**Kick-off memo: aluminium rotary sputtering target**

Our customers coat wafers, glass and foil with aluminium in rotary magnetron cathodes. They need the aluminium tube that the cathode turns in vacuum while argon plasma wears its outside away to make the film. Expect 500 a year, in small batches.

**The cathode is given**
- A stainless spigot at each end needs a bore of 125 mm, within 0.2 mm.
- The two flange faces stand 450 mm apart and touch the target metal to metal. They pass on the drive, at 5 to 30 rpm, and the current: 5 kW DC at 300 to 600 V.
- Each flange carries an O-ring of 137 mm mean diameter, which needs a flat band from 129 to 145 mm.
- A stationary magnet bar lies inside the target, within a 122 mm circle.
- Inhibited water at pH 7 to 8 runs inside: 5 litres a minute, 20 °C at the inlet, 4 bar.
- Clamps must hold the ends against the water thrust. Their grip differs from buyer to buyer, and each buyer's drawing comes with the order. One stock item must suit them all.

**Targets**
- At least 7 mm of depth to wear away.
- At most 165 mm across, to clear the shields.
- At most 8 kg, for one person in gloves.
- At most 150 ppm of elements other than aluminium.
- No yielding at 6 bar proof pressure with vacuum outside, new or worn.
- Tight enough for a base pressure of 0.000001 mbar.
- Outside no hotter than 100 °C at full power.
- Outside running true to the bore within 0.5 mm.
- A surface that wears smoothly and does not start arcs.
- Spent targets can be remelted without separating other metals.

Processes and suppliers are open.

## Design

## What the cathode does to the tube

The tube is at once a consumable, a pressure vessel, an electrode and a cooler wall. The cases that size it are:

- **Pressure:** 6 bar of water inside and vacuum outside make a difference of 7 bar, or 0.7 MPa. The worst moment is the end of life, when the wall is thinnest.
- **End thrust:** pressure acts out to the O-ring. At work it is 0.5 MPa × π/4 × 137² = 7.4 kN; at proof it is 0.7 MPa × the same area = 10.3 kN.
- **Heat:** I assume that all 5 kW enters the tube. The water warms by 5,000 / (0.083 kg/s × 4,190) = 14 K.
- **Current:** 5,000 W / 300 V = 17 A, through the end faces.

## One metal or two

| Layout | Result |
|---|---|
| Aluminium sleeve bonded to a steel carrier tube | A 4 mm steel wall weighs 5.8 kg and 7 mm of aluminium over it 3.7 kg, so 9.5 kg in all: too heavy. A 2 mm carrier can meet the mass, but the bond still lies between the plasma and the water, and the metals must be separated before remelting. |
| Aluminium tube in one piece | Light, no bond, one metal to remelt. The worn wall must hold the water by itself. |

I choose the single tube. Its bore stays at 125 mm from end to end, which leaves 1.5 mm of radial clearance round the magnet bar.

## How much wall to wear away

The wall must supply 7 mm of wear and still hold pressure afterwards. I first compare walls by what they can lose down to 4 mm.

| Wall | Outside | Mass | Wear down to 4 mm | Flat end land | Verdict |
|---|---|---|---|---|---|
| 10 mm | 145 mm | 5.2 kg | 6 mm | 126 to 144 mm | Too little wear, and the land misses the O-ring band |
| 12 mm | 149 mm | 6.3 kg | 8 mm | 126 to 148 mm | Enough wear, but too little strength in hand after it, as shown below |
| **14 mm** | **153 mm** | **7.4 kg** | **10 mm** | **126 to 152 mm** | **Chosen** |
| 15 mm | 155 mm | 8.02 kg | 11 mm | 126 to 154 mm | Just over the mass limit, and the plasma face moves another 1 mm from the magnets |

The mass of the chosen tube is π/4 × (153² − 125²) × 450 mm × 2.70 g/cm³ = 7.4 kg.

The hoop stress at the bore is p(Ro² + Ri²)/(Ro² − Ri²):

- New, with radii of 76.5 and 62.5 mm: 3.5 MPa at proof.
- Worn to 4 mm, with radii of 66.5 and 62.5 mm: 11.3 MPa at proof.

Handbooks put the yield of annealed 99.99% aluminium at only about 10 MPa, and it varies with purity and grain. A 4 mm wall is therefore too thin. A 12 mm tube would be down to 5 mm after 7 mm of wear, at 9.1 MPa, with almost nothing in hand to keep water under pressure away from a live cathode. I therefore make the wall 14 mm and retire the tube at 7 mm: it still gives the 7 mm of wear, and the stress at proof is then 0.7 × (69.5² + 62.5²)/(69.5² − 62.5²) = 6.6 MPa. Because the yield varies, each lot still needs a tensile test. The price of the thicker wall is a heavier tube, larger stock and a plasma face 2 mm further from the magnets than at 12 mm.

## Ends that suit every clamp

A groove or thread cut now would fit one buyer's clamp and spoil the tube for others. I leave both ends plain and cut the clamp feature to the buyer's drawing. The price is clear: the stock tube gives a clamp nothing to pull on, so it cannot be installed until that cut is made. The cut also thins the wall locally, so for each order its section, and the face that the clamp pulls on, must be checked against 10.3 kN, the clamp's preload and the 0.7 MPa inside.

## A face that seals and conducts

Each end face does four jobs: it stops against the flange, seals on the O-ring, passes on the drive and carries the current. It stays flat and bare. I ask for Ra 0.8 µm with a circular lay, because a radial scratch would cross the seal. The ends are to be square within 0.1 mm.

All four end edges have a 0.5 mm chamfer at 45°. The inner one leads the spigot in; the outer one removes a sharp edge that could start arcs. The land that remains is 13 mm wide and covers the whole O-ring band.

## Metal that becomes the film

Whatever is in the tube reaches the coated product. A 99.9% grade allows 1,000 ppm of other elements, far over the limit of 150 ppm. A 99.99% grade allows 100 ppm, so I order that, annealed, with a purity certificate for each lot. Aluminium 1350 gives the speeds and feeds for cutting only; at 99.5% it must not be bought instead.

The mean grain size is limited to 200 µm, since neighbouring grains wear at different rates and coarse ones leave a rough relief. There is no coating or anodising: an oxide layer would insulate the end faces and cause arcs outside.

## Turning a soft tube without a seam

| Piece | Material | Process | What it asks of the shape |
|---|---|---|---|
| Target tube, 1 off | Aluminium 99.99%, annealed | Saw seamless extruded tube, turn all over, satin finish, clean | One even section, plain faces, no blind holes |

At 500 a year, bought tube and a lathe need no special forming tools. Rolled and welded sheet would put a seam on the plasma face. A solid bar of 158 mm would weigh 26.0 kg for a 492 mm blank, against 11.0 kg for tube of 158 mm outside and 120 mm bore. That tube leaves 2.5 mm to cut on the outside and in the bore.

The blank carries 2 mm of stock at one end and a 40 mm chucking stub at the other:

1. Hold the raw outside in full-wrap soft jaws. Face the first end, bore to the middle and chamfer the bore's mouth.
2. Hold the stub, support the other end on a plug in the finished bore, finish all 450 mm of the outside in one pass, and chamfer the first end's outer edge.
3. Turn the tube round in lined soft jaws. Face the stub away, bore to the middle and finish the second end.

Each sealing face is thus cut in the same holding as its bore mouth. The two half bores may meet with a step of about 0.05 mm, an estimate still to be measured. It lies on the water side, far from the seals.

A light pass with a nonwoven pad gives an even satin surface. The pad can leave grit in metal this soft, so an etch and a pure-water rinse follow.

## Bought items and fitting

Only the certified tube stock is bought. The O-rings, clamps, spindle, end cap and magnet bar belong to the cathode.

Once the clamp features are cut:

1. Inspect both sealing faces.
2. Slide in the magnet bar and fit the end cap with a new O-ring.
3. Push the tube onto the spindle, against its own new O-ring.
4. Tighten the clamps evenly, then check free turning and electrical isolation.
5. Leak test, pump down, start the water and raise the power slowly.

## Check against the brief

| Target | Verdict |
|---|---|
| 500 a year | To be tested: the first batch must confirm the lathe time |
| Bore 125 mm within 0.2 | Met in the design at 125 mm; gauge each end |
| 450 mm between flanges | Met at 20 °C: 450 mm. To be tested hot: at 80 °C the tube is 450 × 0.000023 × 60 = 0.6 mm longer, which the cathode's end cap must follow; the buyer has still to say whether it can |
| O-ring band 129 to 145 mm | Met when new: flat from 126 to 152 mm. To be tested in wear: a tube worn to 139 mm at its ends would lose the band, so clamps or shields must cover them |
| Magnet bar within 122 mm | Met: 1.5 mm radial clearance |
| Drive and current through the flanges | To be tested: the faces are bare, but friction depends on the buyer's clamp |
| Ends held against water thrust | Missed as stocked: needs the buyer's end cut |
| One stock item for all clamps | To be tested: the ends are plain, but each buyer's cut must fit within the 14 mm wall |
| Wear of 7 mm | Met in the design: 7 mm of wear leaves 7 mm, which carries 6.6 MPa at proof against a yield of about 10 MPa, still to be tested by lot |
| At most 165 mm across | Met: 153 mm |
| At most 8 kg | Met: 7.4 kg |
| At most 150 ppm | Met by the ordered grade: 100 ppm, certified by lot |
| No yielding at proof | Plain wall met by the sums: 3.5 MPa new and 6.6 MPa worn to 7 mm, against a yield of about 10 MPa, still to be tested by lot. Not shown at the clamp cut, which may be the weakest section: work it out from each buyer's drawing before release |
| Vacuum tightness | To be tested with helium |
| At most 100 °C | To be tested: the mean drop through the wall is only 5,000 × ln(153/125) / (2π × 235 W/mK × 0.45 m) = 1.5 K, so the water film decides |
| Run-out of 0.5 mm | To be tested: I ask for 0.3 mm |
| Smooth wear, no arcs | To be tested: depends on grain and cleaning |
| Water at pH 7 to 8 | To be tested: bare aluminium meets stainless steel in water, so the inhibitor must be kept up |
| Remelting | Met: one metal, no bond |

design.py (build123d, millimetres) builds the pieces and their assembly, and ends with product, the parts list, where each made piece names the folder of its shop programs. Its other words: bodies: what moves as one, the first standing still; order: each copy with the way it comes from, and how far; show: about six seconds of the product at work; stands: false if it is held, hung or bolted down; mounted: what a wall, door or bench holds; spins: how it spins; part_of: the larger machine; yearly: how many are made in a year; spec: the ratings, loads, sizes and flows of such a product.

FILE: design.py
from build123d import *


BORE = 125  # centres on the spindle and end cap of a 125 mm rotary cathode, and passes round its magnet bar
WALL = 14  # 7 mm to wear away and 7 mm left to hold the water
LENGTH = 450
CHAMFER = 0.5  # both edges of each sealing face
OUTSIDE = BORE + 2 * WALL
AXIS_HEIGHT = OUTSIDE / 2

# The tube's metal becomes the film, so it is ordered by purity and grain size
PURITY = 99.99  # per cent at least
GRAIN_UM = 200  # mean size at most
GRADE = f"aluminium {PURITY}, annealed"
MATERIAL = "aluminium 1350"

# Ratings in the cathode
RPM = 30  # top speed; it runs from 5
WATTS = 5000  # carried off by 5 litres of water a minute
WATER_BAR = 4
PROOF_BAR = 6


def make_target_tube():
    """One-piece target: plasma wears the outside, water cools the bore, the end faces seal and carry the current."""
    with BuildPart() as tube:
        with BuildSketch():
            Circle(OUTSIDE / 2)
            Circle(BORE / 2, mode=Mode.SUBTRACT)
        extrude(amount=LENGTH)
        # The far end has the same face and chamfers as the near one
        chamfer(tube.edges().filter_by(GeomType.CIRCLE), CHAMFER)
    return tube.part


if __name__ == "__main__":
    assembly = Compound(children=[
        Location((0, 0, AXIS_HEIGHT), (0, 90, 0)) * make_target_tube(),  # Target tube-1
    ])

TUBE = "Target tube-1"
NEAR_END = [0, 0, AXIS_HEIGHT]
FAR_END = [LENGTH, 0, AXIS_HEIGHT]
SHOW_TURNS = 3

product = {
    "name": "Aluminium rotary sputtering target",
    "yearly": 500,
    "part_of": "rotary magnetron cathode",
    "pieces": {"Target tube": {"folder": "target_tube", "material": MATERIAL, "grade": GRADE, "finish": "brushed aluminium"}},
    "bodies": {"target": [TUBE]},
    "order": [{"put": [TUBE]}],
    "stands": False,
    "mounted": [TUBE],  # at work it hangs between the cathode's spindle and end cap, and its outside touches nothing
    "spins": {"axis": [1, 0, 0], "at": NEAR_END},  # the whole product turns; bearings and motor are the cathode's
    "show": [{"move": {"spin": SHOW_TURNS * 360}, "seconds": SHOW_TURNS * 60 / RPM, "steady": True}],
    "spec": {
        "size": [LENGTH, OUTSIDE, OUTSIDE],
        "grams": 7400,
        "purity_percent": PURITY,
        "grain_um": GRAIN_UM,
        # Each bore mouth takes a 125 mm spigot, by trade custom. The ends are plain: the groove or thread by which
        # a cathode's clamp takes the end thrust (7.4 kN working, 10.3 kN at proof) is cut to order
        "mates": [[TUBE, f"plain bore {BORE}", NEAR_END, [-1, 0, 0]],
                  [TUBE, f"plain bore {BORE}", FAR_END, [1, 0, 0]]],
        "vacuum": [TUBE],  # the vacuum is outside the tube
        "mbar": 1e-6,
        "wetted": [TUBE],  # the bore, and the end faces within the cathode's O-rings
        "meets": ["Ar plasma", "water"],
        "bar": WATER_BAR,
        "range_c": [15, 80],
        "rpm": RPM,
        "watts": WATTS,
        # The water runs only in the gap round the cathode's magnet bar and feed tube
        "flows": [{"of": "water", "bar": WATER_BAR, "bore": BORE,
                   "in": [LENGTH - WALL, 0, AXIS_HEIGHT], "out": [WALL, 0, AXIS_HEIGHT]}],
        "loads": [{"in": TUBE, "bar": PROOF_BAR + 1}],  # proof pressure inside, vacuum outside
    },
}
